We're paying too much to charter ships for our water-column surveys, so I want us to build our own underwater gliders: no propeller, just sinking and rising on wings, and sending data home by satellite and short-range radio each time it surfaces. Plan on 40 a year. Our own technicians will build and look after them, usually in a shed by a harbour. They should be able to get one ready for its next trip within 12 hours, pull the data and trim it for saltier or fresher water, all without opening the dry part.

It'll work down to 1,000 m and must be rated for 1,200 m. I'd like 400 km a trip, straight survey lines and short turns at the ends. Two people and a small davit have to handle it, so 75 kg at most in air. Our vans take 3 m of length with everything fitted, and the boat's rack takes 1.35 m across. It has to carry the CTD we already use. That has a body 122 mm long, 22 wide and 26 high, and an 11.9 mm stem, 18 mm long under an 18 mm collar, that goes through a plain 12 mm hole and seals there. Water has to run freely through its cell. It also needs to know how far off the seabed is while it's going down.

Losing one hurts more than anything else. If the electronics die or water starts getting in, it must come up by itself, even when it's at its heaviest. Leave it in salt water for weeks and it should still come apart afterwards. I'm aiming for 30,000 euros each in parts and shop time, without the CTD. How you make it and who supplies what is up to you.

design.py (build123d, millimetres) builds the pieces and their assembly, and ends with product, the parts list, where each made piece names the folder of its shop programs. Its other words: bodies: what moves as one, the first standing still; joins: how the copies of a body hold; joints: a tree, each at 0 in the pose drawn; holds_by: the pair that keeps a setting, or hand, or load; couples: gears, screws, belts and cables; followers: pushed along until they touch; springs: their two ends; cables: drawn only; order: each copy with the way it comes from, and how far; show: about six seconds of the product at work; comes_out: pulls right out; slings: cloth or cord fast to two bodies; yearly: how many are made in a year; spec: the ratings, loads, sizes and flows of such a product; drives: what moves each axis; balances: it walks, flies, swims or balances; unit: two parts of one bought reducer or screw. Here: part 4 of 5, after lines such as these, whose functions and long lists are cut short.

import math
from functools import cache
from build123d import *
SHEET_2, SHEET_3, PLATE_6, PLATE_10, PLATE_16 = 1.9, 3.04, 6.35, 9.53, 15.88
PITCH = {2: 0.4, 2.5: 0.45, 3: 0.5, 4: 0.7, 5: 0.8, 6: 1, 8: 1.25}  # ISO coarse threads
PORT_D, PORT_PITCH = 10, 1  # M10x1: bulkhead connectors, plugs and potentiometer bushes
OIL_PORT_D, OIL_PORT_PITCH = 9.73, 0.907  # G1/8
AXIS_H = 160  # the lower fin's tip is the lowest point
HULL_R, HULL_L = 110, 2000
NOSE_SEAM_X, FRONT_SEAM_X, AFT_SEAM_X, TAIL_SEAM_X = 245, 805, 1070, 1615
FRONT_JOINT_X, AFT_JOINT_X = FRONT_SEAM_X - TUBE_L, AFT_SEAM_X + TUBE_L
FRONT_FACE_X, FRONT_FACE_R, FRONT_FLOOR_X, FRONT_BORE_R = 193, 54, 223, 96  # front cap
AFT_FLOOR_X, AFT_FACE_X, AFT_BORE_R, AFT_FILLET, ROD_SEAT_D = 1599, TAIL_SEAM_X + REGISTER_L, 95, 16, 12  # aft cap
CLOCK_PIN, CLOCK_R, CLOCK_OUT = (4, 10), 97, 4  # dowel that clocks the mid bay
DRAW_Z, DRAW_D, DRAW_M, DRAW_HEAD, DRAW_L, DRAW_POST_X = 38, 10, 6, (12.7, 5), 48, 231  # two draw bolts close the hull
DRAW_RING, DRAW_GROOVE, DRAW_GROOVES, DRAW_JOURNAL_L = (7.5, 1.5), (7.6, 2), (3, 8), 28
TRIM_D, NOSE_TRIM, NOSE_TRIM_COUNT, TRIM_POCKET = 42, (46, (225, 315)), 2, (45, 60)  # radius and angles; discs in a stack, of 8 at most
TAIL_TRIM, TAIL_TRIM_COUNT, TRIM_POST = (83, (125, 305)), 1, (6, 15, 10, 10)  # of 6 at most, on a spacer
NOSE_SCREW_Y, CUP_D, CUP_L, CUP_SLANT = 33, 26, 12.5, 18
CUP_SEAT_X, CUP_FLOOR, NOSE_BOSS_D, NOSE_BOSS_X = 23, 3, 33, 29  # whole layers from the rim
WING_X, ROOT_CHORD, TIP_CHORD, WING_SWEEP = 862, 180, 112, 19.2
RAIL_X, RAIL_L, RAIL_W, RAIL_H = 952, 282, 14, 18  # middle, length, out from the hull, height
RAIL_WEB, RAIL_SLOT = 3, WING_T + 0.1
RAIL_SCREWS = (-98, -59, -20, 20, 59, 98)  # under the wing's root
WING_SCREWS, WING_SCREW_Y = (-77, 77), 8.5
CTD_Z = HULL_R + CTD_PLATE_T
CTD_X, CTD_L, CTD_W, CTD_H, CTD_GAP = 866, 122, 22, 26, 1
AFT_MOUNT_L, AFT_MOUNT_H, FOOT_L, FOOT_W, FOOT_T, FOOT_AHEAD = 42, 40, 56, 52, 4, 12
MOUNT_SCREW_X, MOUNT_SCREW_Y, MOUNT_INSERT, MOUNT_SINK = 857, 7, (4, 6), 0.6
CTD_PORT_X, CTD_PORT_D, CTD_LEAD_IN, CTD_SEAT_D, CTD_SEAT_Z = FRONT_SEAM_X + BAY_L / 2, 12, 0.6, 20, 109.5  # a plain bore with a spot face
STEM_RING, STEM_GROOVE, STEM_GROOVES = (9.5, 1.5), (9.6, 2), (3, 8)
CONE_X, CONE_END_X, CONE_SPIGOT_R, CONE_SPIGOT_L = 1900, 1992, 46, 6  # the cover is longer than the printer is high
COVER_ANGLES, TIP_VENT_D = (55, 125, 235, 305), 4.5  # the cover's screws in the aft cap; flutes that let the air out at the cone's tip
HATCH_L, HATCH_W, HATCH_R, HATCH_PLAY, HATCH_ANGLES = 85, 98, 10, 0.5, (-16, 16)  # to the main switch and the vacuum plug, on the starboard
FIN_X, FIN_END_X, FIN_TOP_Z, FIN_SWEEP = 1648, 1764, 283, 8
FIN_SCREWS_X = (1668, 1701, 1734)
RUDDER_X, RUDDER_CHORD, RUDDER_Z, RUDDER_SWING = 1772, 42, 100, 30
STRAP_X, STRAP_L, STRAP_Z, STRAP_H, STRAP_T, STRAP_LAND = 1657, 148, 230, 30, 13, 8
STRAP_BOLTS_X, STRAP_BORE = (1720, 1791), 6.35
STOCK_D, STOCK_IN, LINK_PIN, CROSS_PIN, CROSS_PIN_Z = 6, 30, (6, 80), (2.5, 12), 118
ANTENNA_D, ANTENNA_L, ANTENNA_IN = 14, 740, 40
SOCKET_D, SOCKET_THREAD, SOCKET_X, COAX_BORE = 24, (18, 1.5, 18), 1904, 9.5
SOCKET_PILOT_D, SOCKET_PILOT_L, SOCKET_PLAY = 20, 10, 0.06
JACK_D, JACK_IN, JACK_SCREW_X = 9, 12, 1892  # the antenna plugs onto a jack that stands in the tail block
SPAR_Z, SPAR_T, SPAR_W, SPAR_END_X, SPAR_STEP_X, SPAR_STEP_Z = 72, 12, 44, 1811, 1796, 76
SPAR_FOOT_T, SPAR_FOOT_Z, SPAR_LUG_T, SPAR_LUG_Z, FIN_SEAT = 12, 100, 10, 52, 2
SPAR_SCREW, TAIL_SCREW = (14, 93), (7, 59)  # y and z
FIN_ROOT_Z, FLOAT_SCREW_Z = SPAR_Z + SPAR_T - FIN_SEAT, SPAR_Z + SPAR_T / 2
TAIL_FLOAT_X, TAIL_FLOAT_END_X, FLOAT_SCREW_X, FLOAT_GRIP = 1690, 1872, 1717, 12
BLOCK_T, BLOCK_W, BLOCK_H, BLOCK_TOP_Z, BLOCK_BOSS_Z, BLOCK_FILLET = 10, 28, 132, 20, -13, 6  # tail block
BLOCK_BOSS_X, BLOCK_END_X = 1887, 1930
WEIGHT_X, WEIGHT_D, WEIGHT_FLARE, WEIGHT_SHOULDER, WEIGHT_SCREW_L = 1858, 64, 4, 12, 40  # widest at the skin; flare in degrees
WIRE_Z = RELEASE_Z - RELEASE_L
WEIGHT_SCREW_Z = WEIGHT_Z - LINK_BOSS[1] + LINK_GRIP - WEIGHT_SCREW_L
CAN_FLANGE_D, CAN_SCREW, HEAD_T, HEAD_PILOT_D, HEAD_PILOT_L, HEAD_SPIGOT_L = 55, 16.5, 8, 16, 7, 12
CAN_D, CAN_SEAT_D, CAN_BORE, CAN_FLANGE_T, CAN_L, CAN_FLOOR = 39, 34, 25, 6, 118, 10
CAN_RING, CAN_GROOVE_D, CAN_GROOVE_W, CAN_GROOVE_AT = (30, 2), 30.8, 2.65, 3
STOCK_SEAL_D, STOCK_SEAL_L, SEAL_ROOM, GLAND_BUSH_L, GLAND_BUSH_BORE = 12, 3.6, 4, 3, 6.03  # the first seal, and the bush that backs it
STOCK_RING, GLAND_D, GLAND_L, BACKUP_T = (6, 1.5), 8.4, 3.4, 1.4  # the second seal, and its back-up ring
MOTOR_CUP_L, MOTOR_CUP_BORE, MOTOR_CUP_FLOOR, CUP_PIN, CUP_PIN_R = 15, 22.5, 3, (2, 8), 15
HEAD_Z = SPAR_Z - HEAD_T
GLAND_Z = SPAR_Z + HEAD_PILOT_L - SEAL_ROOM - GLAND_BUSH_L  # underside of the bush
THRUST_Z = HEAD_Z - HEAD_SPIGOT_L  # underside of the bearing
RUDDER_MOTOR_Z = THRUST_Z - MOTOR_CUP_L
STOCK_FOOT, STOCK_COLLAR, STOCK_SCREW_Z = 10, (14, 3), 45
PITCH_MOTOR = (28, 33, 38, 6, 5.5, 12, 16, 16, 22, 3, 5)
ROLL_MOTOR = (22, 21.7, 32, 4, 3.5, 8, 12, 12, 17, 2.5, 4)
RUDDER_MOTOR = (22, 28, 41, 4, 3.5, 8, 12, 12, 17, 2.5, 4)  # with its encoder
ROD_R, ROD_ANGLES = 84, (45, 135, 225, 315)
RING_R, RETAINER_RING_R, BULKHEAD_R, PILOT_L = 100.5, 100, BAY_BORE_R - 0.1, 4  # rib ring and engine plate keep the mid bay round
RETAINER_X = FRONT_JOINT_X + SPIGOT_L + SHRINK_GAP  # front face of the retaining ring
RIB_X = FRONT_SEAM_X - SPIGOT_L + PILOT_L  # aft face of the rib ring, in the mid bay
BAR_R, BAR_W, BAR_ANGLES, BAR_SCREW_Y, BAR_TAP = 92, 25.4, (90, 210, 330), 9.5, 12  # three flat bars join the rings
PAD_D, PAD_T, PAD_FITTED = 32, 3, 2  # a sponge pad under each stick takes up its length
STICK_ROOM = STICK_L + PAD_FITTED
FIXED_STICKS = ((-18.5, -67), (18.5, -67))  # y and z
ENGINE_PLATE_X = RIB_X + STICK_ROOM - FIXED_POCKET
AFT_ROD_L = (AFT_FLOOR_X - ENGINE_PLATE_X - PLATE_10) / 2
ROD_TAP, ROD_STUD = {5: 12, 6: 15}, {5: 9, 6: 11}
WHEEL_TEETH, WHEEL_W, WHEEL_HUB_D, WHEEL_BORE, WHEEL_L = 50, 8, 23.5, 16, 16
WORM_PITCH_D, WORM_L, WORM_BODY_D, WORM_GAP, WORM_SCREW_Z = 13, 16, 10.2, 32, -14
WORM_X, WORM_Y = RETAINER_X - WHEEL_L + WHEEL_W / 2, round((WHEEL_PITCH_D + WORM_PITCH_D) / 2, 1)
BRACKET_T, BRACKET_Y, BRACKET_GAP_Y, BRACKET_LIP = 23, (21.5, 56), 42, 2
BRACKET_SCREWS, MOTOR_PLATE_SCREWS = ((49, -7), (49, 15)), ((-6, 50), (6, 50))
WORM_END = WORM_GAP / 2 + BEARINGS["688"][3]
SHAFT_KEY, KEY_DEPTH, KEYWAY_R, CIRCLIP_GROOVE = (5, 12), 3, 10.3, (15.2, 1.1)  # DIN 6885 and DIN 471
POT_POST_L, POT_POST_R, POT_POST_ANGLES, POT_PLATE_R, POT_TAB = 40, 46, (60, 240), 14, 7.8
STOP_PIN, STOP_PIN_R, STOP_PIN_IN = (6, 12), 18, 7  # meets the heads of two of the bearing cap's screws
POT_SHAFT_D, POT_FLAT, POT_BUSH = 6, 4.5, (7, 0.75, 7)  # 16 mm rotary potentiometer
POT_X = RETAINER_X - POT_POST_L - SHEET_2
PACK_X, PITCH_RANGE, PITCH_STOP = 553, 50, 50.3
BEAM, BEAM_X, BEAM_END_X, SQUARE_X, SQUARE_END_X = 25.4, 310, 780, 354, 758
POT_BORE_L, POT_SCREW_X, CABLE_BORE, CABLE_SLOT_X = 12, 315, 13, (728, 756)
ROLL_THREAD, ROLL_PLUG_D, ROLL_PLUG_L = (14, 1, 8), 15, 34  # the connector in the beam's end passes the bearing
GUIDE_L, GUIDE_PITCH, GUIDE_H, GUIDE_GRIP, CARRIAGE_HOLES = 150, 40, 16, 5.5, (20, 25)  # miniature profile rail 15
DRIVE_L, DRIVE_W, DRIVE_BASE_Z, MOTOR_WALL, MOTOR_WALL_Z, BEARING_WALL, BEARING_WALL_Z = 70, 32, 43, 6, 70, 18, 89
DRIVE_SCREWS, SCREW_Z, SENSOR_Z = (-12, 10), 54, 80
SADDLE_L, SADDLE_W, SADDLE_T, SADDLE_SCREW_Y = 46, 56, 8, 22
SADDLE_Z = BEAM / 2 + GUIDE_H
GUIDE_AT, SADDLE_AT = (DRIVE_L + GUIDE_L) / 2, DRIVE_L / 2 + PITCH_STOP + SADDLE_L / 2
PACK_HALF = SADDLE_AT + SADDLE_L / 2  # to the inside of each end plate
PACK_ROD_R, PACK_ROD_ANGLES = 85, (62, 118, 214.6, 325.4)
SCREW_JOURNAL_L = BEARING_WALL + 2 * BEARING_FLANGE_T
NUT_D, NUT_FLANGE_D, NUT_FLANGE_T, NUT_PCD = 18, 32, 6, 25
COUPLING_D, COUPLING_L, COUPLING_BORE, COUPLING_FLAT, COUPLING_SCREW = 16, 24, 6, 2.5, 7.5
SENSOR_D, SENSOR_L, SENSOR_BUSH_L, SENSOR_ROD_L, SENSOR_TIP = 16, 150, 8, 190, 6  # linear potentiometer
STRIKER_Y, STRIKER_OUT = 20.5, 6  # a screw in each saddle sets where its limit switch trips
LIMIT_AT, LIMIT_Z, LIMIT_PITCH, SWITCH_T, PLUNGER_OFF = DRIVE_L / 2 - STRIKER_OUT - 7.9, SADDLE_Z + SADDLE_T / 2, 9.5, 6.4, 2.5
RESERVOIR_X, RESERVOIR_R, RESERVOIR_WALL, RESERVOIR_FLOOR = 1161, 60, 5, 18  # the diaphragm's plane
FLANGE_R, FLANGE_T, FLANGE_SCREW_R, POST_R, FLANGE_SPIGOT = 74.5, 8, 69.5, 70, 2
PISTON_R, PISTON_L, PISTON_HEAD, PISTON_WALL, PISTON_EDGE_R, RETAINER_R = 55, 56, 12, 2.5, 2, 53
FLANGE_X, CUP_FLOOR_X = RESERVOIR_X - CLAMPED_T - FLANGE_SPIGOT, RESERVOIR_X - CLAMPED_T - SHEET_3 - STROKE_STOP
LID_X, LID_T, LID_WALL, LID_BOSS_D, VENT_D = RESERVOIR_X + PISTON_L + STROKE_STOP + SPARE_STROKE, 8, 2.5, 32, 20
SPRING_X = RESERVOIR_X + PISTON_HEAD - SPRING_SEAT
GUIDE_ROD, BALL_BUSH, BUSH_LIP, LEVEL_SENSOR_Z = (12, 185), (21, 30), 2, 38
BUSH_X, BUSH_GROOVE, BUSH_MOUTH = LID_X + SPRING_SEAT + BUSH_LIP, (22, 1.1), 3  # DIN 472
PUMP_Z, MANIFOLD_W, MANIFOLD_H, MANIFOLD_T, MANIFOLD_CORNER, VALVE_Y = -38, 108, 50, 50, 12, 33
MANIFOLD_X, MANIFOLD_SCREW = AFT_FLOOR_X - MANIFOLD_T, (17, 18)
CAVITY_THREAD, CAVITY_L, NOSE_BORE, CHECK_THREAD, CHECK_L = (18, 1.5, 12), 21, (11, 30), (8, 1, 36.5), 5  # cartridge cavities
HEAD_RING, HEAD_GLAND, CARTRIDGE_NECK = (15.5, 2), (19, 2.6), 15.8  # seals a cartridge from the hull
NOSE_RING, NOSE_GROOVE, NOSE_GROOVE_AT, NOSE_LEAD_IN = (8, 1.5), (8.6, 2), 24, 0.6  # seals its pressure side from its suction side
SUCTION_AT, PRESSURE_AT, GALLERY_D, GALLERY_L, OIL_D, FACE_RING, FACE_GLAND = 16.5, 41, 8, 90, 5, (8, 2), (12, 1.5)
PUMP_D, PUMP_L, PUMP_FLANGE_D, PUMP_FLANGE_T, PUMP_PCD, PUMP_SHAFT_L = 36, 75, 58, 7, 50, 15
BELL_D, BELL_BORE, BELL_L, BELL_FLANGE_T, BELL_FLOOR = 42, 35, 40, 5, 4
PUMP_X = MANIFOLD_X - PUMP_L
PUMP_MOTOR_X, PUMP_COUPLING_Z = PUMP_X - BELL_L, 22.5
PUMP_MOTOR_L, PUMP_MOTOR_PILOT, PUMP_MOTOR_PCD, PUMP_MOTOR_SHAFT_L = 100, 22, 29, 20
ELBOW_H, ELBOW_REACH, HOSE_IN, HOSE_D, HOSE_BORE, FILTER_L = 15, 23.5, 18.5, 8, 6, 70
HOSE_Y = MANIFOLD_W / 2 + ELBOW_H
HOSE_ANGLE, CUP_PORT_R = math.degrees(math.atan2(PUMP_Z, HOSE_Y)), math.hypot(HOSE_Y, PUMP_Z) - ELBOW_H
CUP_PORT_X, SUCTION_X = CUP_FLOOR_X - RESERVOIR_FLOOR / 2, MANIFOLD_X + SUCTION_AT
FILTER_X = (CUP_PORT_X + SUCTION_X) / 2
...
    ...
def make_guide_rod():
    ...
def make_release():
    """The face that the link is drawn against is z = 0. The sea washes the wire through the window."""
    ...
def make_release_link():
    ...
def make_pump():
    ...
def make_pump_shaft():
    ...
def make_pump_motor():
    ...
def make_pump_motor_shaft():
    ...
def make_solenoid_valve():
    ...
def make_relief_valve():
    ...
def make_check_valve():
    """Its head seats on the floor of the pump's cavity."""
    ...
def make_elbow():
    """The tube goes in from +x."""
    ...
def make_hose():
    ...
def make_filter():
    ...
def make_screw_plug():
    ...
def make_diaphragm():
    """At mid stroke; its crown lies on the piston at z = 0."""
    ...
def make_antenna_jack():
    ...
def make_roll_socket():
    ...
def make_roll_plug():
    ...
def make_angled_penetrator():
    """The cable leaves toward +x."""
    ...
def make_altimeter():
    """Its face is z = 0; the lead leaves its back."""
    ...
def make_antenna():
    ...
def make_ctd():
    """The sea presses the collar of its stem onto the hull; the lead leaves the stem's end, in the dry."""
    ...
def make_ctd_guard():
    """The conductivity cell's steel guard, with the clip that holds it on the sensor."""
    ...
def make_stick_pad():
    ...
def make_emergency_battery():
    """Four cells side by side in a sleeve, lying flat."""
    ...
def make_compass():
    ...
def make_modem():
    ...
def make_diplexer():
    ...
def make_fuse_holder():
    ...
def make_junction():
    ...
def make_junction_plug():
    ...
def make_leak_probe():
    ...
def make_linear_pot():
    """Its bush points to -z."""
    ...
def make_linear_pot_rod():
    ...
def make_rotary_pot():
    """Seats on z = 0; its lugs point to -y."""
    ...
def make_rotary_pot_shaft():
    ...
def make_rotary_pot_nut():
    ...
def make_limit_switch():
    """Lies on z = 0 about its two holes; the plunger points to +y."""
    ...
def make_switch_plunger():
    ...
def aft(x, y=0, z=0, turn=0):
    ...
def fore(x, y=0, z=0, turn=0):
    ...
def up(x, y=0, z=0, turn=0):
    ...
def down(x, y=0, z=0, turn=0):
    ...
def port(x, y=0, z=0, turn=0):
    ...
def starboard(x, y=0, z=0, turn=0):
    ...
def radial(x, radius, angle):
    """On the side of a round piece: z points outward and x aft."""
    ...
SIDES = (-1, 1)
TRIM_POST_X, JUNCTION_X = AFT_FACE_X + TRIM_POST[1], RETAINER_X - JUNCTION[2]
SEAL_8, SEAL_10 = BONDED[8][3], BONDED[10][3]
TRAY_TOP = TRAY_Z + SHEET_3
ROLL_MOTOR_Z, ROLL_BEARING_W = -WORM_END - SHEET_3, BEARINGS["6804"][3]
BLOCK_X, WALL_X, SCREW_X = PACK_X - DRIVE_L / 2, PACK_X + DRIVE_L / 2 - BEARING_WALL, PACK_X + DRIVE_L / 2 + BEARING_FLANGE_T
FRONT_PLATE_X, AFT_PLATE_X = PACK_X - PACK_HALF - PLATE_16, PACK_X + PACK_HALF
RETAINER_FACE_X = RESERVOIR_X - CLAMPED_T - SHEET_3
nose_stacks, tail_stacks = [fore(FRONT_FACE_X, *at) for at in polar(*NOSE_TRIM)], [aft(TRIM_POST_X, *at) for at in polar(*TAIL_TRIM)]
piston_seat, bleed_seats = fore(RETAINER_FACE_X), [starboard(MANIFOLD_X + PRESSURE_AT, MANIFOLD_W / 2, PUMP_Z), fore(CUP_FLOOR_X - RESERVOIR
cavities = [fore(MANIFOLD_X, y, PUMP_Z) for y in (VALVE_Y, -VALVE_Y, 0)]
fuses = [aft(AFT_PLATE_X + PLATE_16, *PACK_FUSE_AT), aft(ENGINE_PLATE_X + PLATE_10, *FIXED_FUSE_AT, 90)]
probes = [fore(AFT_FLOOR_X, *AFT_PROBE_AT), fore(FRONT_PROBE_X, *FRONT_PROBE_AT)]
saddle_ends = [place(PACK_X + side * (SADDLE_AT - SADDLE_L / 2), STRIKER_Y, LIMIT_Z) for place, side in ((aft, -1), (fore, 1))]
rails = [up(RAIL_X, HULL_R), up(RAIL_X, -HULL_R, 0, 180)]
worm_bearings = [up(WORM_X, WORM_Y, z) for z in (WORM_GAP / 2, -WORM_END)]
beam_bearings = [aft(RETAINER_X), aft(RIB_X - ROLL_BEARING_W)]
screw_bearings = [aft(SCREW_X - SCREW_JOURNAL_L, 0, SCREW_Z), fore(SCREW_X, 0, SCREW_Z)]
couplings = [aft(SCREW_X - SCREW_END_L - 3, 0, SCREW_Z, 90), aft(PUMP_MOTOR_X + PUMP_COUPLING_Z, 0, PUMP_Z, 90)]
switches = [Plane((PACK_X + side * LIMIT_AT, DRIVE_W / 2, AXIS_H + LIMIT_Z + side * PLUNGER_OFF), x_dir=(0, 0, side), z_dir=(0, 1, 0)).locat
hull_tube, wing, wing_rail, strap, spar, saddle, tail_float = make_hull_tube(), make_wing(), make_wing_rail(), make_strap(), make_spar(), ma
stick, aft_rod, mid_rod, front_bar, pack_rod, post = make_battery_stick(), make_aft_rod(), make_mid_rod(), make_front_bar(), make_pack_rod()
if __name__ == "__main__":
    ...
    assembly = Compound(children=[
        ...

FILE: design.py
        *[place * Pos(0, 0, k * PLATE_6) * make_trim_weight() for stacks, count in ((nose_stacks, NOSE_TRIM_COUNT), (tail_stacks, TAIL_TRIM_COUNT)) for k in range(count) for place in stacks],  # Trim weight
        *[place * Pos(0, 0, NOSE_TRIM_COUNT * PLATE_6) * make_cap_screw(6, 20) for place in nose_stacks],  # Trim screw
        *[place * Pos(0, 0, TAIL_TRIM_COUNT * PLATE_6) * make_cap_screw(6, 16) for place in tail_stacks],  # Tail trim screw

        aft(0) * make_nose(),  # Nose-1
        aft(0) * make_nose_float(),  # Nose float-1
        *[aft(NOSE_BOSS_X, *at) * make_nose_post() for at in NOSE_POSTS],  # Nose post
        *[fore(CUP_SEAT_X, side * NOSE_SCREW_Y, 0, 90 + 90 * side) * make_nose_cup() for side in SIDES],  # Nose cup
        *[fore(CUP_SEAT_X - CUP_FLOOR, side * NOSE_SCREW_Y) * make_cap_screw(6, 20) for side in SIDES],  # Nose screw
        aft(0) * on_beam(0) * make_altimeter(),  # Altimeter-1

        *[place * wing_rail for place in rails],  # Wing rail
        *[place * Location((x, RAIL_WEB, 0), (-90, 0, 0)) * make_flat_screw(4, 10) for place in rails for x in RAIL_SCREWS],  # Rail screw
        *[place * wing for place in (up(WING_X, HULL_R + RAIL_WEB), down(WING_X, -HULL_R - RAIL_WEB))],  # Wing
        *[place * Pos(x, WING_SCREW_Y, RAIL_H / 2) * make_flat_screw(4, 16) for place in rails for x in WING_SCREWS],  # Wing screw

        up(CTD_X, 0, CTD_Z) * make_ctd_plate(),  # CTD plate-1
        up(CTD_X, 0, CTD_Z) * make_ctd_front_mount(),  # CTD front mount-1
        up(CTD_X + CTD_L, 0, CTD_Z, 180) * make_ctd_aft_mount(),  # CTD aft mount-1
        up(CTD_X, 0, CTD_Z) * make_ctd(),  # CTD sensor-1
        up(CTD_X, 0, CTD_Z) * make_ctd_guard(),  # CTD guard-1
        *[up(CTD_PORT_X, 0, CTD_SEAT_Z - at - STEM_GROOVE[1] / 2) * make_o_ring(*STEM_RING) for at in STEM_GROOVES],  # Stem O-ring
        *[down(MOUNT_SCREW_X, side * MOUNT_SCREW_Y, CTD_Z) * make_insert() for side in SIDES],  # Mount insert
        *[down(MOUNT_SCREW_X, side * MOUNT_SCREW_Y, HULL_R) * make_flat_screw(3, 10) for side in SIDES],  # Mount screw
        *[up(x, y, CTD_Z) * make_button_screw(4, 12) for x, y in CTD_PLATE_SCREWS],  # CTD plate screw
        *[up(x, y, CTD_Z + FOOT_T) * make_button_screw(4, 16) for x, y in CTD_FOOT_SCREWS],  # CTD foot screw

        aft(TAIL_SEAM_X) * make_tail_cover(),  # Tail cover-1
        *[radial(HATCH_SCREW_X, HULL_R, angle) * make_flat_screw(3, 10) for angle in COVER_ANGLES],  # Cover screw
        aft(TAIL_SEAM_X) * make_hatch_lid(),  # Hatch lid-1
        *[radial(HATCH_SCREW_X, HULL_R, angle) * make_flat_screw(3, 10) for angle in HATCH_ANGLES],  # Hatch screw
        aft(CONE_X) * make_tail_cone(),  # Tail cone-1
        aft(SOCKET_X) * make_antenna_socket(),  # Antenna socket-1
        up(BLOCK_END_X - SOCKET_PILOT_L / 2, 0, (SOCKET_PILOT_D - SOCKET_PLAY) / 2 + 10) * make_set_screw(4, 10),  # Socket screw-1
        aft(HULL_L - ANTENNA_IN) * make_antenna(),  # Antenna-1
        down((CONE_END_X + HULL_L) / 2, 0, -ANTENNA_D / 2 - 6) * make_set_screw(4, 6),  # Antenna screw-1
        aft(BLOCK_BOSS_X) * make_antenna_jack(),  # Antenna jack-1
        starboard(JACK_SCREW_X, JACK_D / 2 + 6) * make_set_screw(3, 6),  # Jack screw-1
        *[place(AFT_FACE_X) * spar for place in (up, down)],  # Spar
        *[aft(AFT_FACE_X + SPAR_FOOT_T, y, z) * make_cap_screw(5, 20) for y, z in corners(*SPAR_SCREW)],  # Spar screw
        *[place(TAIL_FLOAT_X) * tail_float for place in (up, down)],  # Tail float
        *[place(FLOAT_SCREW_X, side * (SPAR_W / 2 + FLOAT_GRIP), z) * make_washer() for place, side in ((starboard, 1), (port, -1)) for z in (FLOAT_SCREW_Z, -FLOAT_SCREW_Z)],  # Float washer
        *[place(FLOAT_SCREW_X, side * (SPAR_W / 2 + FLOAT_GRIP + 1), z) * make_cap_screw(4, 20) for place, side in ((starboard, 1), (port, -1)) for z in (FLOAT_SCREW_Z, -FLOAT_SCREW_Z)],  # Float screw
        port(FIN_X, 0, FIN_ROOT_Z) * make_fin(),  # Fin-1
        starboard(FIN_X, 0, -FIN_ROOT_Z) * make_lower_fin(),  # Lower fin-1
        *[place(x, 0, side * SPAR_Z) * make_flat_screw(5, 25) for place, side in ((down, 1), (up, -1)) for x in FIN_SCREWS_X],  # Fin screw
        *[place(STRAP_X, 0, STRAP_Z) * strap for place in (port, starboard)],  # Strap
        *[port(x, -STRAP_T, STRAP_Z) * make_button_screw(5, 35) for x in STRAP_BOLTS_X],  # Strap bolt
        *[starboard(x, STRAP_T, STRAP_Z) * make_lock_nut() for x in STRAP_BOLTS_X],  # Strap nut
        up(SPAR_END_X) * make_tail_block(),  # Tail block-1
        *[aft(SPAR_END_X + BLOCK_T, y, z) * make_flat_screw(5, 20) for y, z in corners(*TAIL_SCREW)],  # Tail screw
        up(WEIGHT_X, 0, WIRE_Z) * make_release(),  # Release-1
        up(WEIGHT_X, 0, WIRE_Z) * make_release_link(),  # Release link-1
        up(WEIGHT_X, 0, BLOCK_TOP_Z) * make_cap_screw(4, 20),  # Release screw-1
        up(WEIGHT_X) * make_drop_weight(),  # Drop weight-1
        down(WEIGHT_X, 0, WEIGHT_SCREW_Z) * make_cap_screw(5, WEIGHT_SCREW_L),  # Weight screw-1

        up(RUDDER_X, 0, HEAD_Z) * make_rudder_head(),  # Rudder head-1
        up(RUDDER_X, 0, HEAD_Z) * make_rudder_can(),  # Rudder can-1
        up(RUDDER_X, 0, HEAD_Z - CAN_GROOVE_AT - CAN_GROOVE_W / 2) * make_o_ring(*CAN_RING),  # Can O-ring-1
        up(RUDDER_X, 0, GLAND_Z - GLAND_L) * make_backup_ring(),  # Back-up ring-1
        up(RUDDER_X, 0, GLAND_Z - (GLAND_L - BACKUP_T) / 2) * make_o_ring(*STOCK_RING),  # Stock O-ring-1
        up(RUDDER_X, 0, GLAND_Z) * make_gland_bush(),  # Gland bush-1
        up(RUDDER_X, 0, GLAND_Z + GLAND_BUSH_L) * make_stock_seal(),  # Stock seal-1
        *[down(RUDDER_X + x, y, HEAD_Z - CAN_FLANGE_T) * make_cap_screw(4, 25) for x, y in corners(CAN_SCREW, CAN_SCREW)],  # Can screw
        down(RUDDER_X, 0, HEAD_Z - CAN_L, 180) * make_angled_penetrator(),  # Angled penetrator-1
        up(RUDDER_X, 0, RUDDER_MOTOR_Z) * make_motor_cup(),  # Motor cup-1
        up(RUDDER_X, CUP_PIN_R, THRUST_Z - CUP_PIN[1] / 2) * make_dowel(*CUP_PIN),  # Cup pin-1
        up(RUDDER_X, 0, RUDDER_MOTOR_Z) * make_gear_motor(RUDDER_MOTOR),  # Rudder motor-1
        up(RUDDER_X, 0, RUDDER_MOTOR_Z) * make_motor_shaft(RUDDER_MOTOR),  # Rudder motor shaft-1
        *[up(RUDDER_X + x, y, STOCK_Z) * make_cap_screw(2.5, 6) for x, y in motor_holes(RUDDER_MOTOR)],  # Rudder motor screw
        up(RUDDER_X, 0, THRUST_Z) * make_outer_ring("6000"),  # Stock bearing-1
        up(RUDDER_X, 0, THRUST_Z) * make_inner_ring("6000"),  # Stock bearing inner-1
        up(RUDDER_X, 0, STOCK_Z) * make_rudder_stock(),  # Rudder stock-1
        aft(RUDDER_X + RUDDER_MOTOR[4] - RUDDER_MOTOR[3] / 2 + 3, 0, STOCK_SCREW_Z) * make_set_screw(3, 3),  # Stock screw-1
        port(RUDDER_X, 0, RUDDER_Z) * make_rudder_blade(),  # Rudder blade-1
        port(RUDDER_X, 0, TIP_BLADE_Z) * make_rudder_tip(),  # Rudder tip-1
        up(RUDDER_X, 0, STRAP_Z - LINK_PIN[1] / 2) * make_dowel(*LINK_PIN),  # Link pin-1
        port(RUDDER_X, CROSS_PIN[1] / 2, CROSS_PIN_Z) * make_dowel(*CROSS_PIN),  # Cross pin-1

        *[aft(AFT_FLOOR_X - k * AFT_ROD_L, y, z) * aft_rod for k in (1, 2) for y, z in polar(ROD_R, ROD_ANGLES)],  # Aft rod
        aft(ENGINE_PLATE_X) * make_engine_plate(),  # Engine plate-1
        *[aft(RIB_X, y, z) * mid_rod for y, z in polar(ROD_R, ROD_ANGLES)],  # Mid rod
        aft(RIB_X - PLATE_10) * make_rib_ring(),  # Rib ring-1
        *[fore(RIB_X - PLATE_10, y, z) * make_flat_screw(6, 20) for y, z in polar(ROD_R, ROD_ANGLES)],  # Rib screw
        fore(RIB_X - PILOT_L + CLOCK_OUT, -CLOCK_R) * make_dowel(*CLOCK_PIN),  # Clocking pin-1
        *[radial(RETAINER_X + PLATE_10, BAR_R, angle) * front_bar for angle in BAR_ANGLES],  # Front bar
        aft(RETAINER_X) * make_retaining_ring(),  # Retaining ring-1
        *[place(x, y, z) * make_flat_screw(3, 16) for place, x in ((aft, RIB_X - PILOT_L), (fore, RETAINER_X)) for y, z in BAR_SCREWS],  # Bar screw
        *[radial(RETAINER_X + PLATE_10 / 2, RETAINER_RING_R, angle) * make_slide_pad() for angle in ROD_ANGLES],  # Slide pad
        *[aft(RIB_X + PAD_FITTED, y, z) * stick for y, z in FIXED_STICKS],  # Fixed battery
        *[aft(x, y, z) * make_stick_pad() for x, sticks in ((RIB_X, FIXED_STICKS), (PACK_X - STICK_ROOM / 2, PACK_STICKS)) for y, z in sticks],  # Stick pad
        *[place * make_fuse_holder() for place in fuses],  # Fuse holder
        *[place * Pos(0, side * FUSE_EARS, EAR_T) * make_cap_screw(3, 8) for place in fuses for side in SIDES],  # Fuse screw
        fore(RETAINER_X, *FRONT_PROBE_AT) * make_standoff(3, PROBE_POST_L, 6, 5.5),  # Probe post-1
        *[place * make_leak_probe() for place in probes],  # Leak probe
        *[place * Pos(0, 0, PROBE_T) * make_cap_screw(3, 8) for place in probes],  # Probe screw
        fore(RETAINER_X, 0, JUNCTION_Z, 90) * make_junction(),  # Junction-1
        *[fore(JUNCTION_X, y, JUNCTION_Z) * make_junction_plug() for y in JUNCTION_WAYS.values()],  # Junction plug
        *[fore(RETAINER_X - EAR_T, y, z) * make_cap_screw(3, 8) for y, z in JUNCTION_SCREWS],  # Junction screw

        aft(BEAM_X) * make_beam(),  # Beam-1
        aft(BEAM_END_X) * make_roll_socket(),  # Roll socket-1
        aft(BEAM_END_X) * make_roll_plug(),  # Roll plug-1
        *[place * make_outer_ring("6804") for place in beam_bearings],  # Beam bearing
        *[place * make_inner_ring("6804") for place in beam_bearings],  # Beam bearing inner
        aft(RETAINER_X - SHEET_2) * make_bearing_cap(),  # Bearing cap-1
        *[fore(RETAINER_X - SHEET_2, y, z) * make_cap_screw(5, 10) for y, z in BEARING_CAP_SCREWS],  # Bearing cap screw
        aft(RETAINER_X - WHEEL_L, turn=90) * make_worm_wheel(),  # Worm wheel-1
        up(RETAINER_X - WHEEL_L / 2, 0, WHEEL_BORE / 2 - KEY_DEPTH) * make_key(),  # Key-1
        fore(RETAINER_X - WHEEL_L) * make_circlip(),  # Circlip-1
        aft(RETAINER_X - WHEEL_L + WHEEL_W - STOP_PIN_IN, 0, STOP_PIN_R) * make_dowel(*STOP_PIN),  # Stop pin-1
        up(WORM_X, WORM_Y) * make_worm_bracket(),  # Worm bracket-1
        *[fore(RETAINER_X - BRACKET_T, y, z) * make_cap_screw(4, 30) for y, z in BRACKET_SCREWS],  # Bracket screw
        up(WORM_X, WORM_Y) * make_worm(),  # Worm-1
        aft(WORM_X + ROLL_MOTOR[4] - ROLL_MOTOR[3] / 2 + 3, WORM_Y, WORM_SCREW_Z) * make_set_screw(3, 3),  # Worm screw-1
        *[place * make_outer_ring("688") for place in worm_bearings],  # Worm bearing
        *[place * make_inner_ring("688") for place in worm_bearings],  # Worm bearing inner
        up(WORM_X, WORM_Y, -WORM_END) * make_motor_plate(),  # Motor plate-1
        *[down(WORM_X + x, y, ROLL_MOTOR_Z) * make_cap_screw(3, 8) for x, y in MOTOR_PLATE_SCREWS],  # Motor plate screw
        up(WORM_X, WORM_Y, ROLL_MOTOR_Z) * make_gear_motor(ROLL_MOTOR),  # Roll motor-1
        up(WORM_X, WORM_Y, ROLL_MOTOR_Z) * make_motor_shaft(ROLL_MOTOR),  # Roll motor shaft-1
        *[up(WORM_X + x, WORM_Y + y, -WORM_END) * make_flat_screw(2.5, 6) for x, y in motor_holes(ROLL_MOTOR)],  # Roll motor screw
        *[fore(RETAINER_X, y, z) * make_standoff(4, POT_POST_L, 8, 7) for y, z in polar(POT_POST_R, POT_POST_ANGLES)],  # Pot post
        aft(POT_X) * make_pot_plate(),  # Pot plate-1
        *[fore(POT_X, y, z) * make_cap_screw(4, 8) for y, z in polar(POT_POST_R, POT_POST_ANGLES)],  # Pot plate screw
        aft(POT_X, turn=-90) * make_rotary_pot(),  # Roll pot-1
        aft(POT_X, turn=90) * make_rotary_pot_shaft(),  # Roll pot shaft-1
        aft(POT_X) * make_rotary_pot_nut(),  # Roll pot nut-1
        port(POT_SCREW_X, POT_SHAFT_D / 2 - POT_FLAT - 6) * make_set_screw(3, 6),  # Pot screw-1

        up(PACK_X) * make_drive_block(),  # Drive block-1
        *[up(PACK_X + x, 0, DRIVE_BASE_Z - 5.5) * make_cap_screw(5, 35) for x in DRIVE_SCREWS],  # Drive screw
        aft(BLOCK_X, 0, SCREW_Z) * make_gear_motor(PITCH_MOTOR),  # Pitch motor-1
        aft(BLOCK_X, 0, SCREW_Z, 90) * make_motor_shaft(PITCH_MOTOR),  # Pitch motor shaft-1
        *[aft(BLOCK_X + MOTOR_WALL, y, SCREW_Z + z) * make_cap_screw(3, 10) for y, z in motor_holes(PITCH_MOTOR)],  # Pitch motor screw
        *[place * make_coupling() for place in couplings],  # Coupling
        *[place * Location((COUPLING_FLAT + 5, 0, side * COUPLING_SCREW), (0, 90, 0)) * make_set_screw(3, 5) for place in couplings for side in SIDES],  # Coupling screw
        *[place * make_flanged_ring() for place in screw_bearings],  # Screw bearing
        *[place * make_inner_ring("688") for place in screw_bearings],  # Screw bearing inner
        fore(SCREW_X - SCREW_JOURNAL_L, 0, SCREW_Z) * make_bearing_nut(),  # Bearing nut-1
        aft(SCREW_X, 0, SCREW_Z, 90) * make_lead_screw(),  # Lead screw-1
        aft(AFT_PLATE_X, 0, SCREW_Z) * make_lead_nut(),  # Lead nut-1
        *[aft(AFT_PLATE_X + PLATE_16, y, z) * make_cap_screw(3, 20) for y, z in NUT_SCREWS],  # Nut screw
        fore(WALL_X, 0, SENSOR_Z) * make_linear_pot(),  # Pitch pot-1

        fore(AFT_PLATE_X, 0, SENSOR_Z) * make_linear_pot_rod(),  # Pitch pot rod-1
        *[place * make_limit_switch() for place in switches],  # Limit switch
        *[place * make_switch_plunger() for place in switches],  # Switch plunger
        *[starboard(PACK_X + x, DRIVE_W / 2 + SWITCH_T, z) * make_cap_screw(2, 10) for x, z in LIMIT_SCREWS],  # Switch screw
        *[up(PACK_X + side * GUIDE_AT, 0, BEAM / 2) * make_guide_rail() for side in SIDES],  # Guide rail
        *[up(x, 0, BEAM / 2 + GUIDE_GRIP) * make_cap_screw(3, 12) for x in GUIDE_SCREWS_X],  # Guide screw
        *[up(PACK_X + side * SADDLE_AT, 0, BEAM / 2) * make_carriage() for side in SIDES],  # Carriage
        *[up(PACK_X + side * SADDLE_AT, 0, SADDLE_Z, 90 - 90 * side) * saddle for side in SIDES],  # Saddle
        *[up(PACK_X + side * SADDLE_AT + x, y, SADDLE_Z + SADDLE_T - 3.5) * make_cap_screw(3, 8) for side in SIDES for x, y in CARRIAGE_SCREWS],  # Carriage screw
        *[place * Pos(0, 0, STRIKER_OUT - 2) * make_hex_screw(3, 10, 5.5, 2) for place in saddle_ends],  # Striker
        *[place * make_nut(3, 5.5, 2.4) for place in saddle_ends],  # Striker nut
        aft(FRONT_PLATE_X) * make_pack_front_plate(),  # Pack front plate-1
        aft(AFT_PLATE_X) * make_pack_aft_plate(),  # Pack aft plate-1
        *[place(PACK_X + side * (PACK_HALF + PLATE_16 - 4.5), y, z) * make_cap_screw(4, 20) for place, side in ((fore, -1), (aft, 1)) for y, z in SADDLE_SCREWS],  # Saddle screw
        *[fore(AFT_PLATE_X, y, z) * pack_rod for y, z in polar(PACK_ROD_R, PACK_ROD_ANGLES)],  # Pack rod
        *[aft(AFT_PLATE_X + PLATE_16, y, z) * make_button_screw(5, 25) for y, z in polar(PACK_ROD_R, PACK_ROD_ANGLES)],  # Pack screw
        *[aft(PACK_X - STICK_ROOM / 2 + PAD_FITTED, y, z) * stick for y, z in PACK_STICKS],  # Pack battery

        *[aft(ENGINE_PLATE_X + PLATE_10, y, z) * post for y, z in polar(POST_R, ROD_ANGLES)],  # Reservoir post
        *[fore(ENGINE_PLATE_X, y, z) * make_cap_screw(5, 20) for y, z in polar(POST_R, ROD_ANGLES)],  # Post screw
        aft(CUP_FLOOR_X, turn=HOSE_ANGLE) * make_reservoir_cup(),  # Reservoir cup-1
        aft(RESERVOIR_X) * make_reservoir_lid(),  # Reservoir lid-1
        *[aft(FLANGE_X + FLANGE_T, y, z) * make_cap_screw(4, 16) for y, z in polar(FLANGE_SCREW_R, EIGHT)],  # Lid screw
        aft(RESERVOIR_X) * make_diaphragm(),  # Diaphragm-1
        aft(RESERVOIR_X) * make_piston(),  # Piston-1
        aft(RETAINER_FACE_X) * make_diaphragm_retainer(),  # Diaphragm retainer-1
        piston_seat * make_seal_ring(8),  # Piston seal-1
        piston_seat * make_seal_lip(8),  # Piston seal lip-1
        piston_seat * Pos(0, 0, SEAL_8) * make_cap_screw(8, 25),  # Piston screw-1
        aft(SPRING_X) * make_guide_rod(),  # Guide rod-1
        aft(SPRING_X) * make_reservoir_spring(),  # Reservoir spring-1
        aft(BUSH_X) * make_ball_bush(),  # Ball bush-1
        aft(BUSH_X + BALL_BUSH[1]) * make_bush_clip(),  # Bush clip-1
        aft(LID_X + LID_T, 0, LEVEL_SENSOR_Z) * make_linear_pot(),  # Level pot-1
        aft(RESERVOIR_X + PISTON_HEAD, 0, LEVEL_SENSOR_Z) * make_linear_pot_rod(),  # Level pot rod-1
        *[place * make_elbow() for place in (radial(CUP_PORT_X, CUP_PORT_R, HOSE_ANGLE), starboard(SUCTION_X, MANIFOLD_W / 2, PUMP_Z, 180))],  # Elbow
        *[place(FILTER_X + side * (FILTER_L / 2 - HOSE_IN), HOSE_Y, PUMP_Z) * make_hose() for place, side in ((fore, -1), (aft, 1))],  # Hose
        aft(FILTER_X, HOSE_Y, PUMP_Z) * make_filter(),  # Filter-1
        aft(MANIFOLD_X, 0, PUMP_Z) * make_manifold(),  # Manifold-1
        *[fore(MANIFOLD_X, y, z) * make_cap_screw(5, 60) for y, z in MANIFOLD_SCREWS],  # Manifold screw
        aft(AFT_FLOOR_X - FACE_GLAND[1] / 2, 0, PUMP_Z) * make_o_ring(*FACE_RING),  # Manifold O-ring-1
        *[place * make_seal_ring(10) for place in bleed_seats],  # Bleed seal
        *[place * make_seal_lip(10) for place in bleed_seats],  # Bleed seal lip
        *[place * Pos(0, 0, SEAL_10) * make_screw_plug() for place in bleed_seats],  # Bleed plug
        *[place * Pos(0, 0, -HEAD_GLAND[1] / 2) * make_o_ring(*HEAD_RING) for place in cavities],  # Head O-ring
        *[place * Pos(0, 0, -NOSE_GROOVE_AT - NOSE_GROOVE[1] / 2) * make_o_ring(*NOSE_RING) for place in cavities],  # Nose O-ring
        aft(MANIFOLD_X + NOSE_BORE[1], 0, PUMP_Z) * make_check_valve(),  # Check valve-1
        cavities[0] * make_solenoid_valve(),  # Solenoid valve-1
        cavities[1] * make_relief_valve(),  # Relief valve-1
        cavities[2] * make_pump(),  # Pump-1
        fore(MANIFOLD_X, 0, PUMP_Z, 90) * make_pump_shaft(),  # Pump shaft-1
        aft(PUMP_MOTOR_X, 0, PUMP_Z) * make_bell_housing(),  # Bell housing-1
        *[fore(PUMP_X - BELL_FLANGE_T, y, PUMP_Z + z) * make_cap_screw(3, 10) for y, z in polar(PUMP_PCD / 2, ROD_ANGLES)],  # Bell screw
        aft(PUMP_MOTOR_X, 0, PUMP_Z) * make_pump_motor(),  # Pump motor-1
        aft(PUMP_MOTOR_X, 0, PUMP_Z, 90) * make_pump_motor_shaft(),  # Pump motor shaft-1
        *[aft(PUMP_MOTOR_X + BELL_FLOOR, y, PUMP_Z + z) * make_cap_screw(3, 8) for y, z in polar(PUMP_MOTOR_PCD / 2, ROD_ANGLES)],  # Pump motor screw
        aft(AFT_FACE_X - SCREEN_T, 0, PUMP_Z) * make_port_screen(),  # Port screen-1
        aft(AFT_FACE_X) * make_bladder(),  # Bladder-1
        aft(AFT_FACE_X) * make_bladder_ring(),  # Bladder ring-1
        *[aft(AFT_FACE_X + BLADDER_RING_T, y, z) * make_cap_screw(4, 16) for y, z in polar(BLADDER_SCREW_R, EIGHT)],  # Bladder screw

        up(TRAY_X, 0, TRAY_Z) * make_tray(),  # Tray-1
        *[fore(ENGINE_PLATE_X - SHEET_3, y, z) * make_cap_screw(4, 12) for y, z in TRAY_SCREWS],  # Tray screw
        *[up(x, y, TRAY_TOP) * make_standoff(3, BOARD_POST, 6, 5.5) for x, y in BOARD_POSTS],  # Board post
        up(*BOARDS["Control"][:2], BOARD_Z) * make_control_board(),  # Control board-1
        up(*BOARDS["Power"][:2], BOARD_Z) * make_power_board(),  # Power board-1
        up(*BOARDS["Release"][:2], BOARD_Z) * make_release_board(),  # Release board-1
        *[up(x, y, BOARD_Z + BOARD_T) * make_cap_screw(3, 6) for x, y in BOARD_POSTS],  # Board screw
        up(*CELLS_AT, TRAY_TOP) * make_emergency_battery(),  # Emergency battery-1
        up(*CELLS_AT, TRAY_TOP) * make_battery_clamp(),  # Battery clamp-1
        down(*COMPASS_AT, TRAY_Z) * make_compass(),  # Compass-1
        *[up(x, y, TRAY_TOP + EAR_T) * make_cap_screw(3, 8) for x, y in CLAMP_SCREWS],  # Module screw
        *[down(x, y, TRAY_Z - EAR_T) * make_cap_screw(3, 8) for x, y in COMPASS_SCREWS],  # Compass screw
        *[fore(AFT_FLOOR_X, 0, z, 90) * make_modem() for z in MODEMS_Z],  # Modem
        *[fore(AFT_FLOOR_X - EAR_T, y, z) * make_cap_screw(4, 10) for y, z in MODEM_SCREWS],  # Modem screw
        fore(AFT_FLOOR_X, *DIPLEXER_AT) * make_diplexer(),  # Diplexer-1
        *[fore(AFT_FLOOR_X - EAR_T, y, z) * make_cap_screw(3, 8) for y, z in DIPLEXER_SCREWS],  # Diplexer screw
    ])


# ---- The product
def at(x, y=0, z=0):
    return [x, y, AXIS_H + z]


def copies(name, count, first=1):
    return [f"{name}-{k}" for k in range(first, first + count)]


def thread(male, d, start, end, pitch=None):
    """start and end: points, or heights on the z axis."""
    start, end = ([0, 0, p] if isinstance(p, (int, float)) else list(p) for p in (start, end))
    return {"male": male, "d": d, "pitch": pitch or PITCH[d], "from": start, "to": end}


def holes(m, points, top, depth, pitch=None):
    return [thread(False, m, (u, v, top), (u, v, top - depth), pitch) for u, v in points]


def rod_threads(flats, length, m, stud):
    return [thread(False, m, 0, ROD_TAP[m]), thread(True, m, length + 2, length + stud)]


def made(material, finish, **more):
    return {"material": material, "finish": finish, **more}


def unit(name, material, finish, grams, *threads, **more):
    return {"bought": name, "material": material, "finish": finish, "grams": grams, **({"threads": list(threads)} if threads else {}), **more}


ALUMINIUM, STAINLESS, LAMINATE = "aluminium 6061-T6", "stainless steel 316", "phenolic laminate"
YELLOW, LIGHT_GREY, TAN, IVORY = "#e8e000 paint", "#b4b6b4 paint", "#b9ac6c paint", "#e6e0cc plastic"
ANODISED, A4 = "anodised aluminium", {"material": "stainless steel A4", "finish": "stainless steel"}
PORT_THREAD = thread(True, PORT_D, 0, -PENETRATOR_L, PORT_PITCH)
CARTRIDGE_THREAD = thread(True, CAVITY_THREAD[0], -HEAD_GLAND[1], 1.5 - CAVITY_THREAD[2], CAVITY_THREAD[1])
SOCKET_TAP_X = BLOCK_END_X - SOCKET_PILOT_L - SPAR_END_X

MADE = {
    "Hull tube": made(ALUMINIUM, YELLOW), "Mid bay": made(ALUMINIUM, YELLOW), "Front cap": made(ALUMINIUM, YELLOW, threads=holes(6, NOSE_POSTS, FRONT_FACE_X - FRONT_JOINT_X, -12.5)),
    "Aft cap": made(ALUMINIUM, YELLOW, threads=holes(6, polar(ROD_R, ROD_ANGLES), AFT_FLOOR_X - AFT_JOINT_X, -12.5)),
    "Draw post": made(ALUMINIUM, "aluminium", threads=rod_threads(*DRAW_POST)), "Draw bolt": made(STAINLESS, "stainless steel", threads=[thread(True, DRAW_M, DRAW_JOURNAL_L + 2, DRAW_L)]),
    "Nose": made("PETG", YELLOW), "Nose float": made("foam", "white"), "Tail float": made("foam", "white"), "Nose cup": made(STAINLESS, "stainless steel"), "Nose post": made(ALUMINIUM, ANODISED, threads=rod_threads(*NOSE_POST)),
    "Wing": made(LAMINATE, LIGHT_GREY), "Wing rail": made(ALUMINIUM, ANODISED),
    "CTD plate": made(ALUMINIUM, "grey anodised aluminium"), "CTD front mount": made("PA12", IVORY), "CTD aft mount": made("PA12", IVORY),
    "Tail cover": made("PETG", YELLOW), "Hatch lid": made("PETG", YELLOW), "Tail cone": made("PETG", YELLOW),
    "Antenna socket": made(ALUMINIUM, YELLOW, threads=[thread(True, SOCKET_THREAD[0], 0, SOCKET_NECK - 2 * SOCKET_THREAD[1], SOCKET_THREAD[1])]),
    "Spar": made(ALUMINIUM, ANODISED), "Fin": made(LAMINATE, TAN), "Lower fin": made(LAMINATE, TAN), "Strap": made("acetal (POM)", "grey plastic"),
    "Tail block": made(ALUMINIUM, ANODISED, threads=[thread(False, SOCKET_THREAD[0], (SOCKET_TAP_X, 0, 0), (SOCKET_TAP_X - SOCKET_THREAD[2], 0, 0), SOCKET_THREAD[1])]),
    "Drop weight": made(STAINLESS, "stainless steel"),
    "Rudder head": made(ALUMINIUM, ANODISED), "Rudder can": made(ALUMINIUM, ANODISED), "Motor cup": made(ALUMINIUM, "aluminium"), "Rudder stock": made(STAINLESS, "stainless steel"),
    "Gland bush": made("phosphor bronze", "bronze"), "Rudder blade": made(LAMINATE, TAN), "Rudder tip": made(LAMINATE, TAN),
    "Aft rod": made(ALUMINIUM, "aluminium", threads=rod_threads(*AFT_ROD)), "Mid rod": made(ALUMINIUM, "aluminium", threads=rod_threads(*MID_ROD)),
    "Front bar": made(ALUMINIUM, "aluminium"), "Pack rod": made("stainless steel 303", "stainless steel", threads=rod_threads(*PACK_ROD)),
    "Reservoir post": made(ALUMINIUM, "aluminium", threads=rod_threads(*RESERVOIR_POST)),
    "Engine plate": made(ALUMINIUM, ANODISED), "Rib ring": made(ALUMINIUM, ANODISED),
    "Retaining ring": made(ALUMINIUM, ANODISED, threads=holes(DRAW_M, [(0, DRAW_Z), (0, -DRAW_Z)], PLATE_10, PLATE_10)), "Slide pad": made("acetal (POM)", "white plastic"),
    "Trim weight": made(STAINLESS, "stainless steel"), "Beam": made(ALUMINIUM, "aluminium"), "Bearing cap": made("stainless steel 304", "stainless steel"), "Worm wheel": made("phosphor bronze", "bronze"), "Worm": made("steel C45", "steel"),
    "Worm bracket": made(ALUMINIUM, "aluminium"), "Motor plate": made("stainless steel 304", "stainless steel"), "Pot plate": made("stainless steel 304", "stainless steel"),
    "Drive block": made(ALUMINIUM, "aluminium"), "Saddle": made(ALUMINIUM, "aluminium"),
    "Pack front plate": made(ALUMINIUM, ANODISED, threads=holes(5, polar(PACK_ROD_R, PACK_ROD_ANGLES), PLATE_16, PLATE_16)), "Pack aft plate": made(ALUMINIUM, ANODISED),
    "Reservoir cup": made(ALUMINIUM, "aluminium", threads=holes(5, polar(POST_R, [a - HOSE_ANGLE for a in ROD_ANGLES]), FLANGE_X - CUP_FLOOR_X, FLANGE_T)),
    "Reservoir lid": made(ALUMINIUM, "aluminium"), "Piston": made(ALUMINIUM, "aluminium"), "Diaphragm retainer": made("aluminium 5052-H32", "aluminium"),
    "Reservoir spring": made("stainless steel 304", "stainless steel"), "Manifold": made("aluminium 7075-T6", "aluminium"), "Bell housing": made(ALUMINIUM, "aluminium"),
    "Bladder": made("rubber NBR", "black rubber"), "Bladder ring": made(ALUMINIUM, ANODISED), "Port screen": made(STAINLESS, "stainless steel"),
    "Tray": made("aluminium 5052-H32", "aluminium"), "Battery clamp": made("PA12", "white plastic"),
    "Control board": made("FR4", "green"), "Power board": made("FR4", "green"), "Release board": made("FR4", "green"),
}

STANDARD = {
    "ISO4762 M2x10": ["Switch screw"], "ISO4762 M2.5x6": ["Rudder motor screw"], "ISO4762 M3x6": ["Board screw"],
    "ISO4762 M3x8": ["Motor plate screw", "Carriage screw", "Pump motor screw", "Module screw", "Compass screw", "Fuse screw", "Probe screw", "Junction screw", "Diplexer screw"],
    "ISO4762 M3x10": ["Pitch motor screw", "Bell screw"], "ISO4762 M3x12": ["Guide screw"],
    "ISO4762 M3x20": ["Nut screw"], "ISO4762 M4x8": ["Pot plate screw"], "ISO4762 M4x10": ["Modem screw"], "ISO4762 M4x12": ["Tray screw"], "ISO4762 M4x16": ["Lid screw", "Bladder screw"],
    "ISO4762 M4x20": ["Saddle screw", "Float screw", "Release screw"], "ISO4762 M4x25": ["Can screw"], "ISO4762 M4x30": ["Bracket screw"],
    "ISO4762 M5x10": ["Bearing cap screw"], "ISO4762 M5x20": ["Anode screw", "Spar screw", "Post screw"], "ISO4762 M5x35": ["Drive screw"], "ISO4762 M5x40": ["Weight screw"], "ISO4762 M5x60": ["Manifold screw"], "ISO4762 M6x20": ["Nose screw", "Trim screw"],
    "ISO4762 M6x16": ["Tail trim screw"], "ISO4762 M8x25": ["Piston screw"], "ISO4017 M3x10": ["Striker"], "ISO4032 M3": ["Striker nut"],
    "ISO7380 M4x12": ["CTD plate screw"], "ISO7380 M4x16": ["CTD foot screw"], "ISO7380 M5x25": ["Pack screw"], "ISO7380 M5x35": ["Strap bolt"],
    "ISO10642 M2.5x6": ["Roll motor screw"], "ISO10642 M3x10": ["Mount screw", "Hatch screw", "Cover screw"], "ISO10642 M3x16": ["Bar screw"],
    "ISO10642 M4x10": ["Rail screw"], "ISO10642 M4x16": ["Wing screw"], "ISO10642 M5x20": ["Tail screw"], "ISO10642 M5x25": ["Fin screw"],
    "ISO10642 M6x20": ["Rib screw"], "ISO4026 M3x3": ["Stock screw", "Worm screw"], "ISO4026 M3x5": ["Coupling screw"], "ISO4026 M3x6": ["Pot screw", "Jack screw"],
    "ISO4026 M4x6": ["Antenna screw"], "ISO4026 M4x10": ["Socket screw"], "ISO7040 M5": ["Strap nut"], "INSERT M3x6": ["Mount insert"],
    "ISO2338 2x8": ["Cup pin"], "ISO2338 4x10": ["Clocking pin"], "ISO2338 6x12": ["Stop pin"], "ISO2338 6x80": ["Link pin"],
    "BEARING 688": ["Worm bearing", "Worm bearing inner"], "BEARING 6000": ["Stock bearing", "Stock bearing inner"],
    "BEARING 6804": ["Beam bearing", "Beam bearing inner"],
    "ORING 198x3.5": ["Hull O-ring"], "ORING 30x2": ["Can O-ring"], "ORING 8x2": ["Manifold O-ring"], "ORING 6x1.5": ["Stock O-ring"],
    "ORING 11x1.5": ["Port O-ring"], "ORING 7.5x1.5": ["Draw O-ring"], "ORING 15.5x2": ["Head O-ring"], "ORING 8x1.5": ["Nose O-ring"], "ORING 9.5x1.5": ["Stem O-ring"],
}


def gear_motor(name, sold_as, motor, grams):
    return {name: unit(sold_as, "steel and zinc", "steel", grams, *holes(motor[9], motor_holes(motor), 0, motor[10])), f"{name} shaft": unit(sold_as, "steel C45", "steel", round(0.12 * motor[3] ** 2))}


def linear_pot(name):
    sold_as = "linear potentiometer 10k, rod type, stroke 110, M10x1 bush"
    return {name: unit(sold_as, "aluminium", "black", 55, thread(True, PORT_D, 0, -SENSOR_BUSH_L, PORT_PITCH)), f"{name} rod": unit(sold_as, STAINLESS, "steel", 19, thread(True, 4, 0, -SENSOR_TIP))}


def bonded_seal(name, sold_as, grams):
    return {name: unit(sold_as, STAINLESS, "stainless steel", grams), f"{name} lip": unit(sold_as, "rubber NBR", "black", 0.06)}


CTD = "glider CTD, conductivity, temperature and depth sensor, with 12 mm through-hull stem and plugged lead, 1500 m, 12 V 0.2 W, RS-232"
RELEASE = "burn-wire release 28 x 14 with keyed link, potted lead and its own cathode, Inconel 625 wire, holds 400 N, parts in 3 min at 12 V 0.2 A, 6000 m"
PUMP, PUMP_MOTOR = "axial piston pump 0.1 cm3, 250 bar, M18x1.5 cartridge nose", "brushless motor 42 mm with speed-controlled driver, 24 V 130 W, 0.31 N m, set to 2000 rpm"
SCREW_SET, GUIDE = "lead screw Tr12x2 with machined end and bronze flange nut", "profile rail and carriage miniature 15, standard, 150 long, 4.61 kN"
ROLL_POT, STICK = "rotary potentiometer 16 mm, 10k linear, D shaft 20, M7", "LiFePO4 battery stick 4 x 32700, 12.8 V 6 Ah, with protection and thermistor"
FLANGED = "flanged ball bearing F688ZZ, 8 x 16 x 5, flange 18 x 1.1, 590 N static"
SWITCH_PLUG, LIMIT = "underwater bulkhead connector M10x1, six poles, with shorting plug, main switch, 10 A", "microswitch 20 mm with pin plunger, 5 A"
WET, COAX = "underwater bulkhead connector M10x1 with screw-locked plug, six poles, 1500 m", "underwater coaxial bulkhead connector M10x1 with screw-locked plug, 1500 m"
ROLL_PLUG, JUNCTION_BLOCK = "keyed panel connector M14x1 with latching plug, two poles of 10 A and ten for signals", "harness junction block with four keyed, latching plugs"
UNITS = {
    **gear_motor("Pitch motor", "dc motor 28 mm, 24 V 8 W, with planetary gearhead 100:1, 60 rpm, 0.6 N m", PITCH_MOTOR, 171),
    **gear_motor("Roll motor", "dc motor 22 mm, 24 V 5 W, with planetary gearhead 84:1, 90 rpm, 0.25 N m", ROLL_MOTOR, 80),
    **gear_motor("Rudder motor", "dc motor 22 mm, 24 V 5 W, with multi-turn absolute encoder and planetary gearhead 590:1, 12 rpm, 1 N m", RUDDER_MOTOR, 105),
    **linear_pot("Pitch pot"), **linear_pot("Level pot"),
    **bonded_seal("Piston seal", "bonded seal M8, 8.7 x 14 x 1, nitrile, 400 bar", 0.5), **bonded_seal("Bleed seal", "bonded seal M10, 10.7 x 16 x 1.5, nitrile, 400 bar", 0.9),
    "Roll pot": unit(ROLL_POT, "zinc steel", "zinc steel", 6.5, thread(True, POT_BUSH[0], 1, POT_BUSH[2], POT_BUSH[1])), "Roll pot shaft": unit(ROLL_POT, "aluminium", "aluminium", 1.6),
    "Roll pot nut": unit(ROLL_POT, "nickel brass", "nickel", 0.8, thread(False, POT_BUSH[0], SHEET_2, SHEET_2 + 2.5, POT_BUSH[1])),
    "Limit switch": unit(LIMIT, "pbt", "black plastic", 1.6), "Switch plunger": unit(LIMIT, "pbt", "red plastic", 0.02),
    "Lead screw": unit(SCREW_SET, "steel C45", "steel", 135, thread(True, 8, -SCREW_JOURNAL_L, -SCREW_JOURNAL_L - 9, 1)),
    "Lead nut": unit(SCREW_SET, "bronze", "bronze", 55, *holes(3, polar(NUT_PCD / 2, ROD_ANGLES), 0, NUT_FLANGE_T)),
    "Screw bearing": unit(FLANGED, "bearing steel", "ground steel", 3), "Screw bearing inner": unit(FLANGED, "bearing steel", "ground steel", 1.4),
    "Bearing nut": unit("bearing lock nut M8x1 with collar", "stainless steel 303", "stainless steel", 4, thread(False, 8, 0, 6.5, 1)),
    "Coupling": unit("beam coupling 16 x 24, bores 6 and 6, 1.2 N m", "aluminium", "aluminium", 11,
                     *[thread(False, 3, (COUPLING_D / 2, 0, side * COUPLING_SCREW), (COUPLING_BORE / 2, 0, side * COUPLING_SCREW)) for side in SIDES]),
    "Guide rail": unit(GUIDE, "bearing steel", "ground steel", 159), "Carriage": unit(GUIDE, "bearing steel", "ground steel", 59, *holes(3, CARRIAGE_SCREWS, GUIDE_H, 4)),
    "Key": unit("parallel key DIN6885 A 5 x 5 x 12, steel C45", "steel C45", "bright steel", 2.1),
    "Circlip": unit("shaft circlip DIN 471 16 x 1, groove 15.2 x 1.1", "spring steel", "blackened spring steel", 0.8, flexible=True),
    "Bush clip": unit("bore circlip DIN 472 21 x 1, groove 22 x 1.1", "spring steel", "blackened spring steel", 0.9, flexible=True),
    "Pot post": unit("brass spacer M4 x 40, male and female, hexagon 7", "brass", "brass", 14.4, thread(True, 4, -1.05, -8), thread(False, 4, POT_POST_L, POT_POST_L - 8)),
    "Board post": unit("brass spacer M3 x 8, male and female, hexagon 5.5", "brass", "brass", 1.7, thread(True, 3, -0.75, -6), thread(False, 3, BOARD_POST, BOARD_POST - 6)),
    "Probe post": unit("brass spacer M3 x 80, male and female, hexagon 5.5", "brass", "brass", 17.7, thread(True, 3, -0.75, -6), thread(False, 3, PROBE_POST_L, PROBE_POST_L - 6)),
    "Trim post": unit("stainless spacer M6 x 15, male and female, hexagon 10", STAINLESS, "stainless steel", 10, thread(True, 6, -1.5, -TRIM_POST[2]), thread(False, 6, TRIM_POST[1], TRIM_POST[1] - TRIM_POST[2])),
    "Ball bush": unit("linear ball bearing LM12, 12 x 21 x 30, stainless", "stainless steel 440C", "ground steel", 32),
    "Guide rod": unit("linear shaft 12 h6 x 185, hardened and ground, one end tapped M8", "hardened shaft steel", "ground steel", 159, thread(False, 8, 0, 14)),
    "Diaphragm": unit("rolling diaphragm 120 x 110, fabric-reinforced nitrile", "rubber NBR", "black rubber", 42),
    "Pump": unit(PUMP, "aluminium and stainless steel", "steel", 450, CARTRIDGE_THREAD, *holes(3, polar(PUMP_PCD / 2, ROD_ANGLES), PUMP_L, PUMP_FLANGE_T)), "Pump shaft": unit(PUMP, "stainless steel 440C", "steel", 5.5),
    "Pump motor": unit(PUMP_MOTOR, "steel", "black", 680, *holes(3, polar(PUMP_MOTOR_PCD / 2, ROD_ANGLES), 0, 5.5)), "Pump motor shaft": unit(PUMP_MOTOR, "steel", "steel", 6.5),
    "Solenoid valve": unit("cartridge solenoid poppet valve M18x1.5, normally closed, 1.2 mm seat, 250 bar, 24 V 12 W", "stainless steel 430", "black", 230, CARTRIDGE_THREAD),
    "Relief valve": unit("cartridge relief valve M18x1.5, set to 170 bar", "stainless steel 303", "stainless steel", 110, CARTRIDGE_THREAD),
    "Check valve": unit("screw-in check valve M8x1 with sealing head, 250 bar", "stainless steel 303", "steel", 2.8, thread(True, CHECK_THREAD[0], 0, CHECK_L, CHECK_THREAD[1])),
    "Elbow": unit("push-in elbow G1/8, 8 mm tube, swivelling, 10 bar", "nickel brass", "nickel", 14, thread(True, OIL_PORT_D, 0, -6, OIL_PORT_PITCH)),
    "Hose": unit("polyamide tube 8 x 6", "PA12", "white plastic", 5), "Filter": unit("in-line suction strainer 100 micron, push-in ends for 8 mm tube", "PA12", "clear", 18),
    "Vacuum plug": unit("pressure relief and vacuum valve M10x1, self-sealing coupling, opens at 0.35 bar from inside, 1500 m", STAINLESS, "stainless steel", 28, PORT_THREAD),
    "Bleed plug": unit("sealing plug M10x1, stainless, hexagon socket 5, 400 bar", STAINLESS, "stainless steel", 8, thread(True, PORT_D, -1.5, -8, PORT_PITCH)),
    "Wet socket": unit(WET, STAINLESS, "stainless steel", 24, PORT_THREAD), "Wet plug": unit(WET, "neoprene", "black rubber", 5),
    "Coax socket": unit(COAX, STAINLESS, "stainless steel", 18, PORT_THREAD), "Coax plug": unit(COAX, STAINLESS, "stainless steel", 6),
    "Antenna jack": unit("sealed blind-mate coaxial jack 9 x 85, potted on its lead, 1500 m", STAINLESS, "stainless steel", 25),
    "Roll socket": unit(ROLL_PLUG, "nickel brass", "nickel", 10, thread(True, ROLL_THREAD[0], 0, -ROLL_THREAD[2], ROLL_THREAD[1])), "Roll plug": unit(ROLL_PLUG, "nickel brass", "nickel", 16),
    "Junction": unit(JUNCTION_BLOCK, "pbt", "black plastic", 15), "Junction plug": unit(JUNCTION_BLOCK, "pbt", "black plastic", 1.5),
    "Fuse holder": unit("blade fuse holder with 10 A fuse, 32 V", "pbt", "black plastic", 8),
    "Leak probe": unit("water leak probe, two gold electrodes, 5 V", "pbt", "black plastic", 1),
    "Diplexer": unit("antenna diplexer, radio under 1 GHz, satellite and GPS over 1.5 GHz, 50 dB apart", "aluminium", "aluminium", 25),
    "Angled penetrator": unit("potted cable penetrator M10x1, right-angled, swivelling, 1500 m", STAINLESS, "stainless steel", 22, PORT_THREAD),
    "Main switch socket": unit(SWITCH_PLUG, STAINLESS, "stainless steel", 28, PORT_THREAD), "Shorting plug": unit(SWITCH_PLUG, "neoprene", "black rubber", 9),
    "Depth gauge": unit("pressure sensor 200 bar, M10x1, 5 V", STAINLESS, "stainless steel", 35, PORT_THREAD),
    "Altimeter": unit("echo sounder 200 kHz, 1500 m, 12 V 1 W, with potted coiled lead", "polyurethane", "black plastic", 180),
    "Float washer": unit("wide washer 4.3 x 12 x 1, stainless", STAINLESS, "stainless steel", 0.8),
    "Anode": unit("zinc anode 28 x 12", "zinc", "zinc", 51),
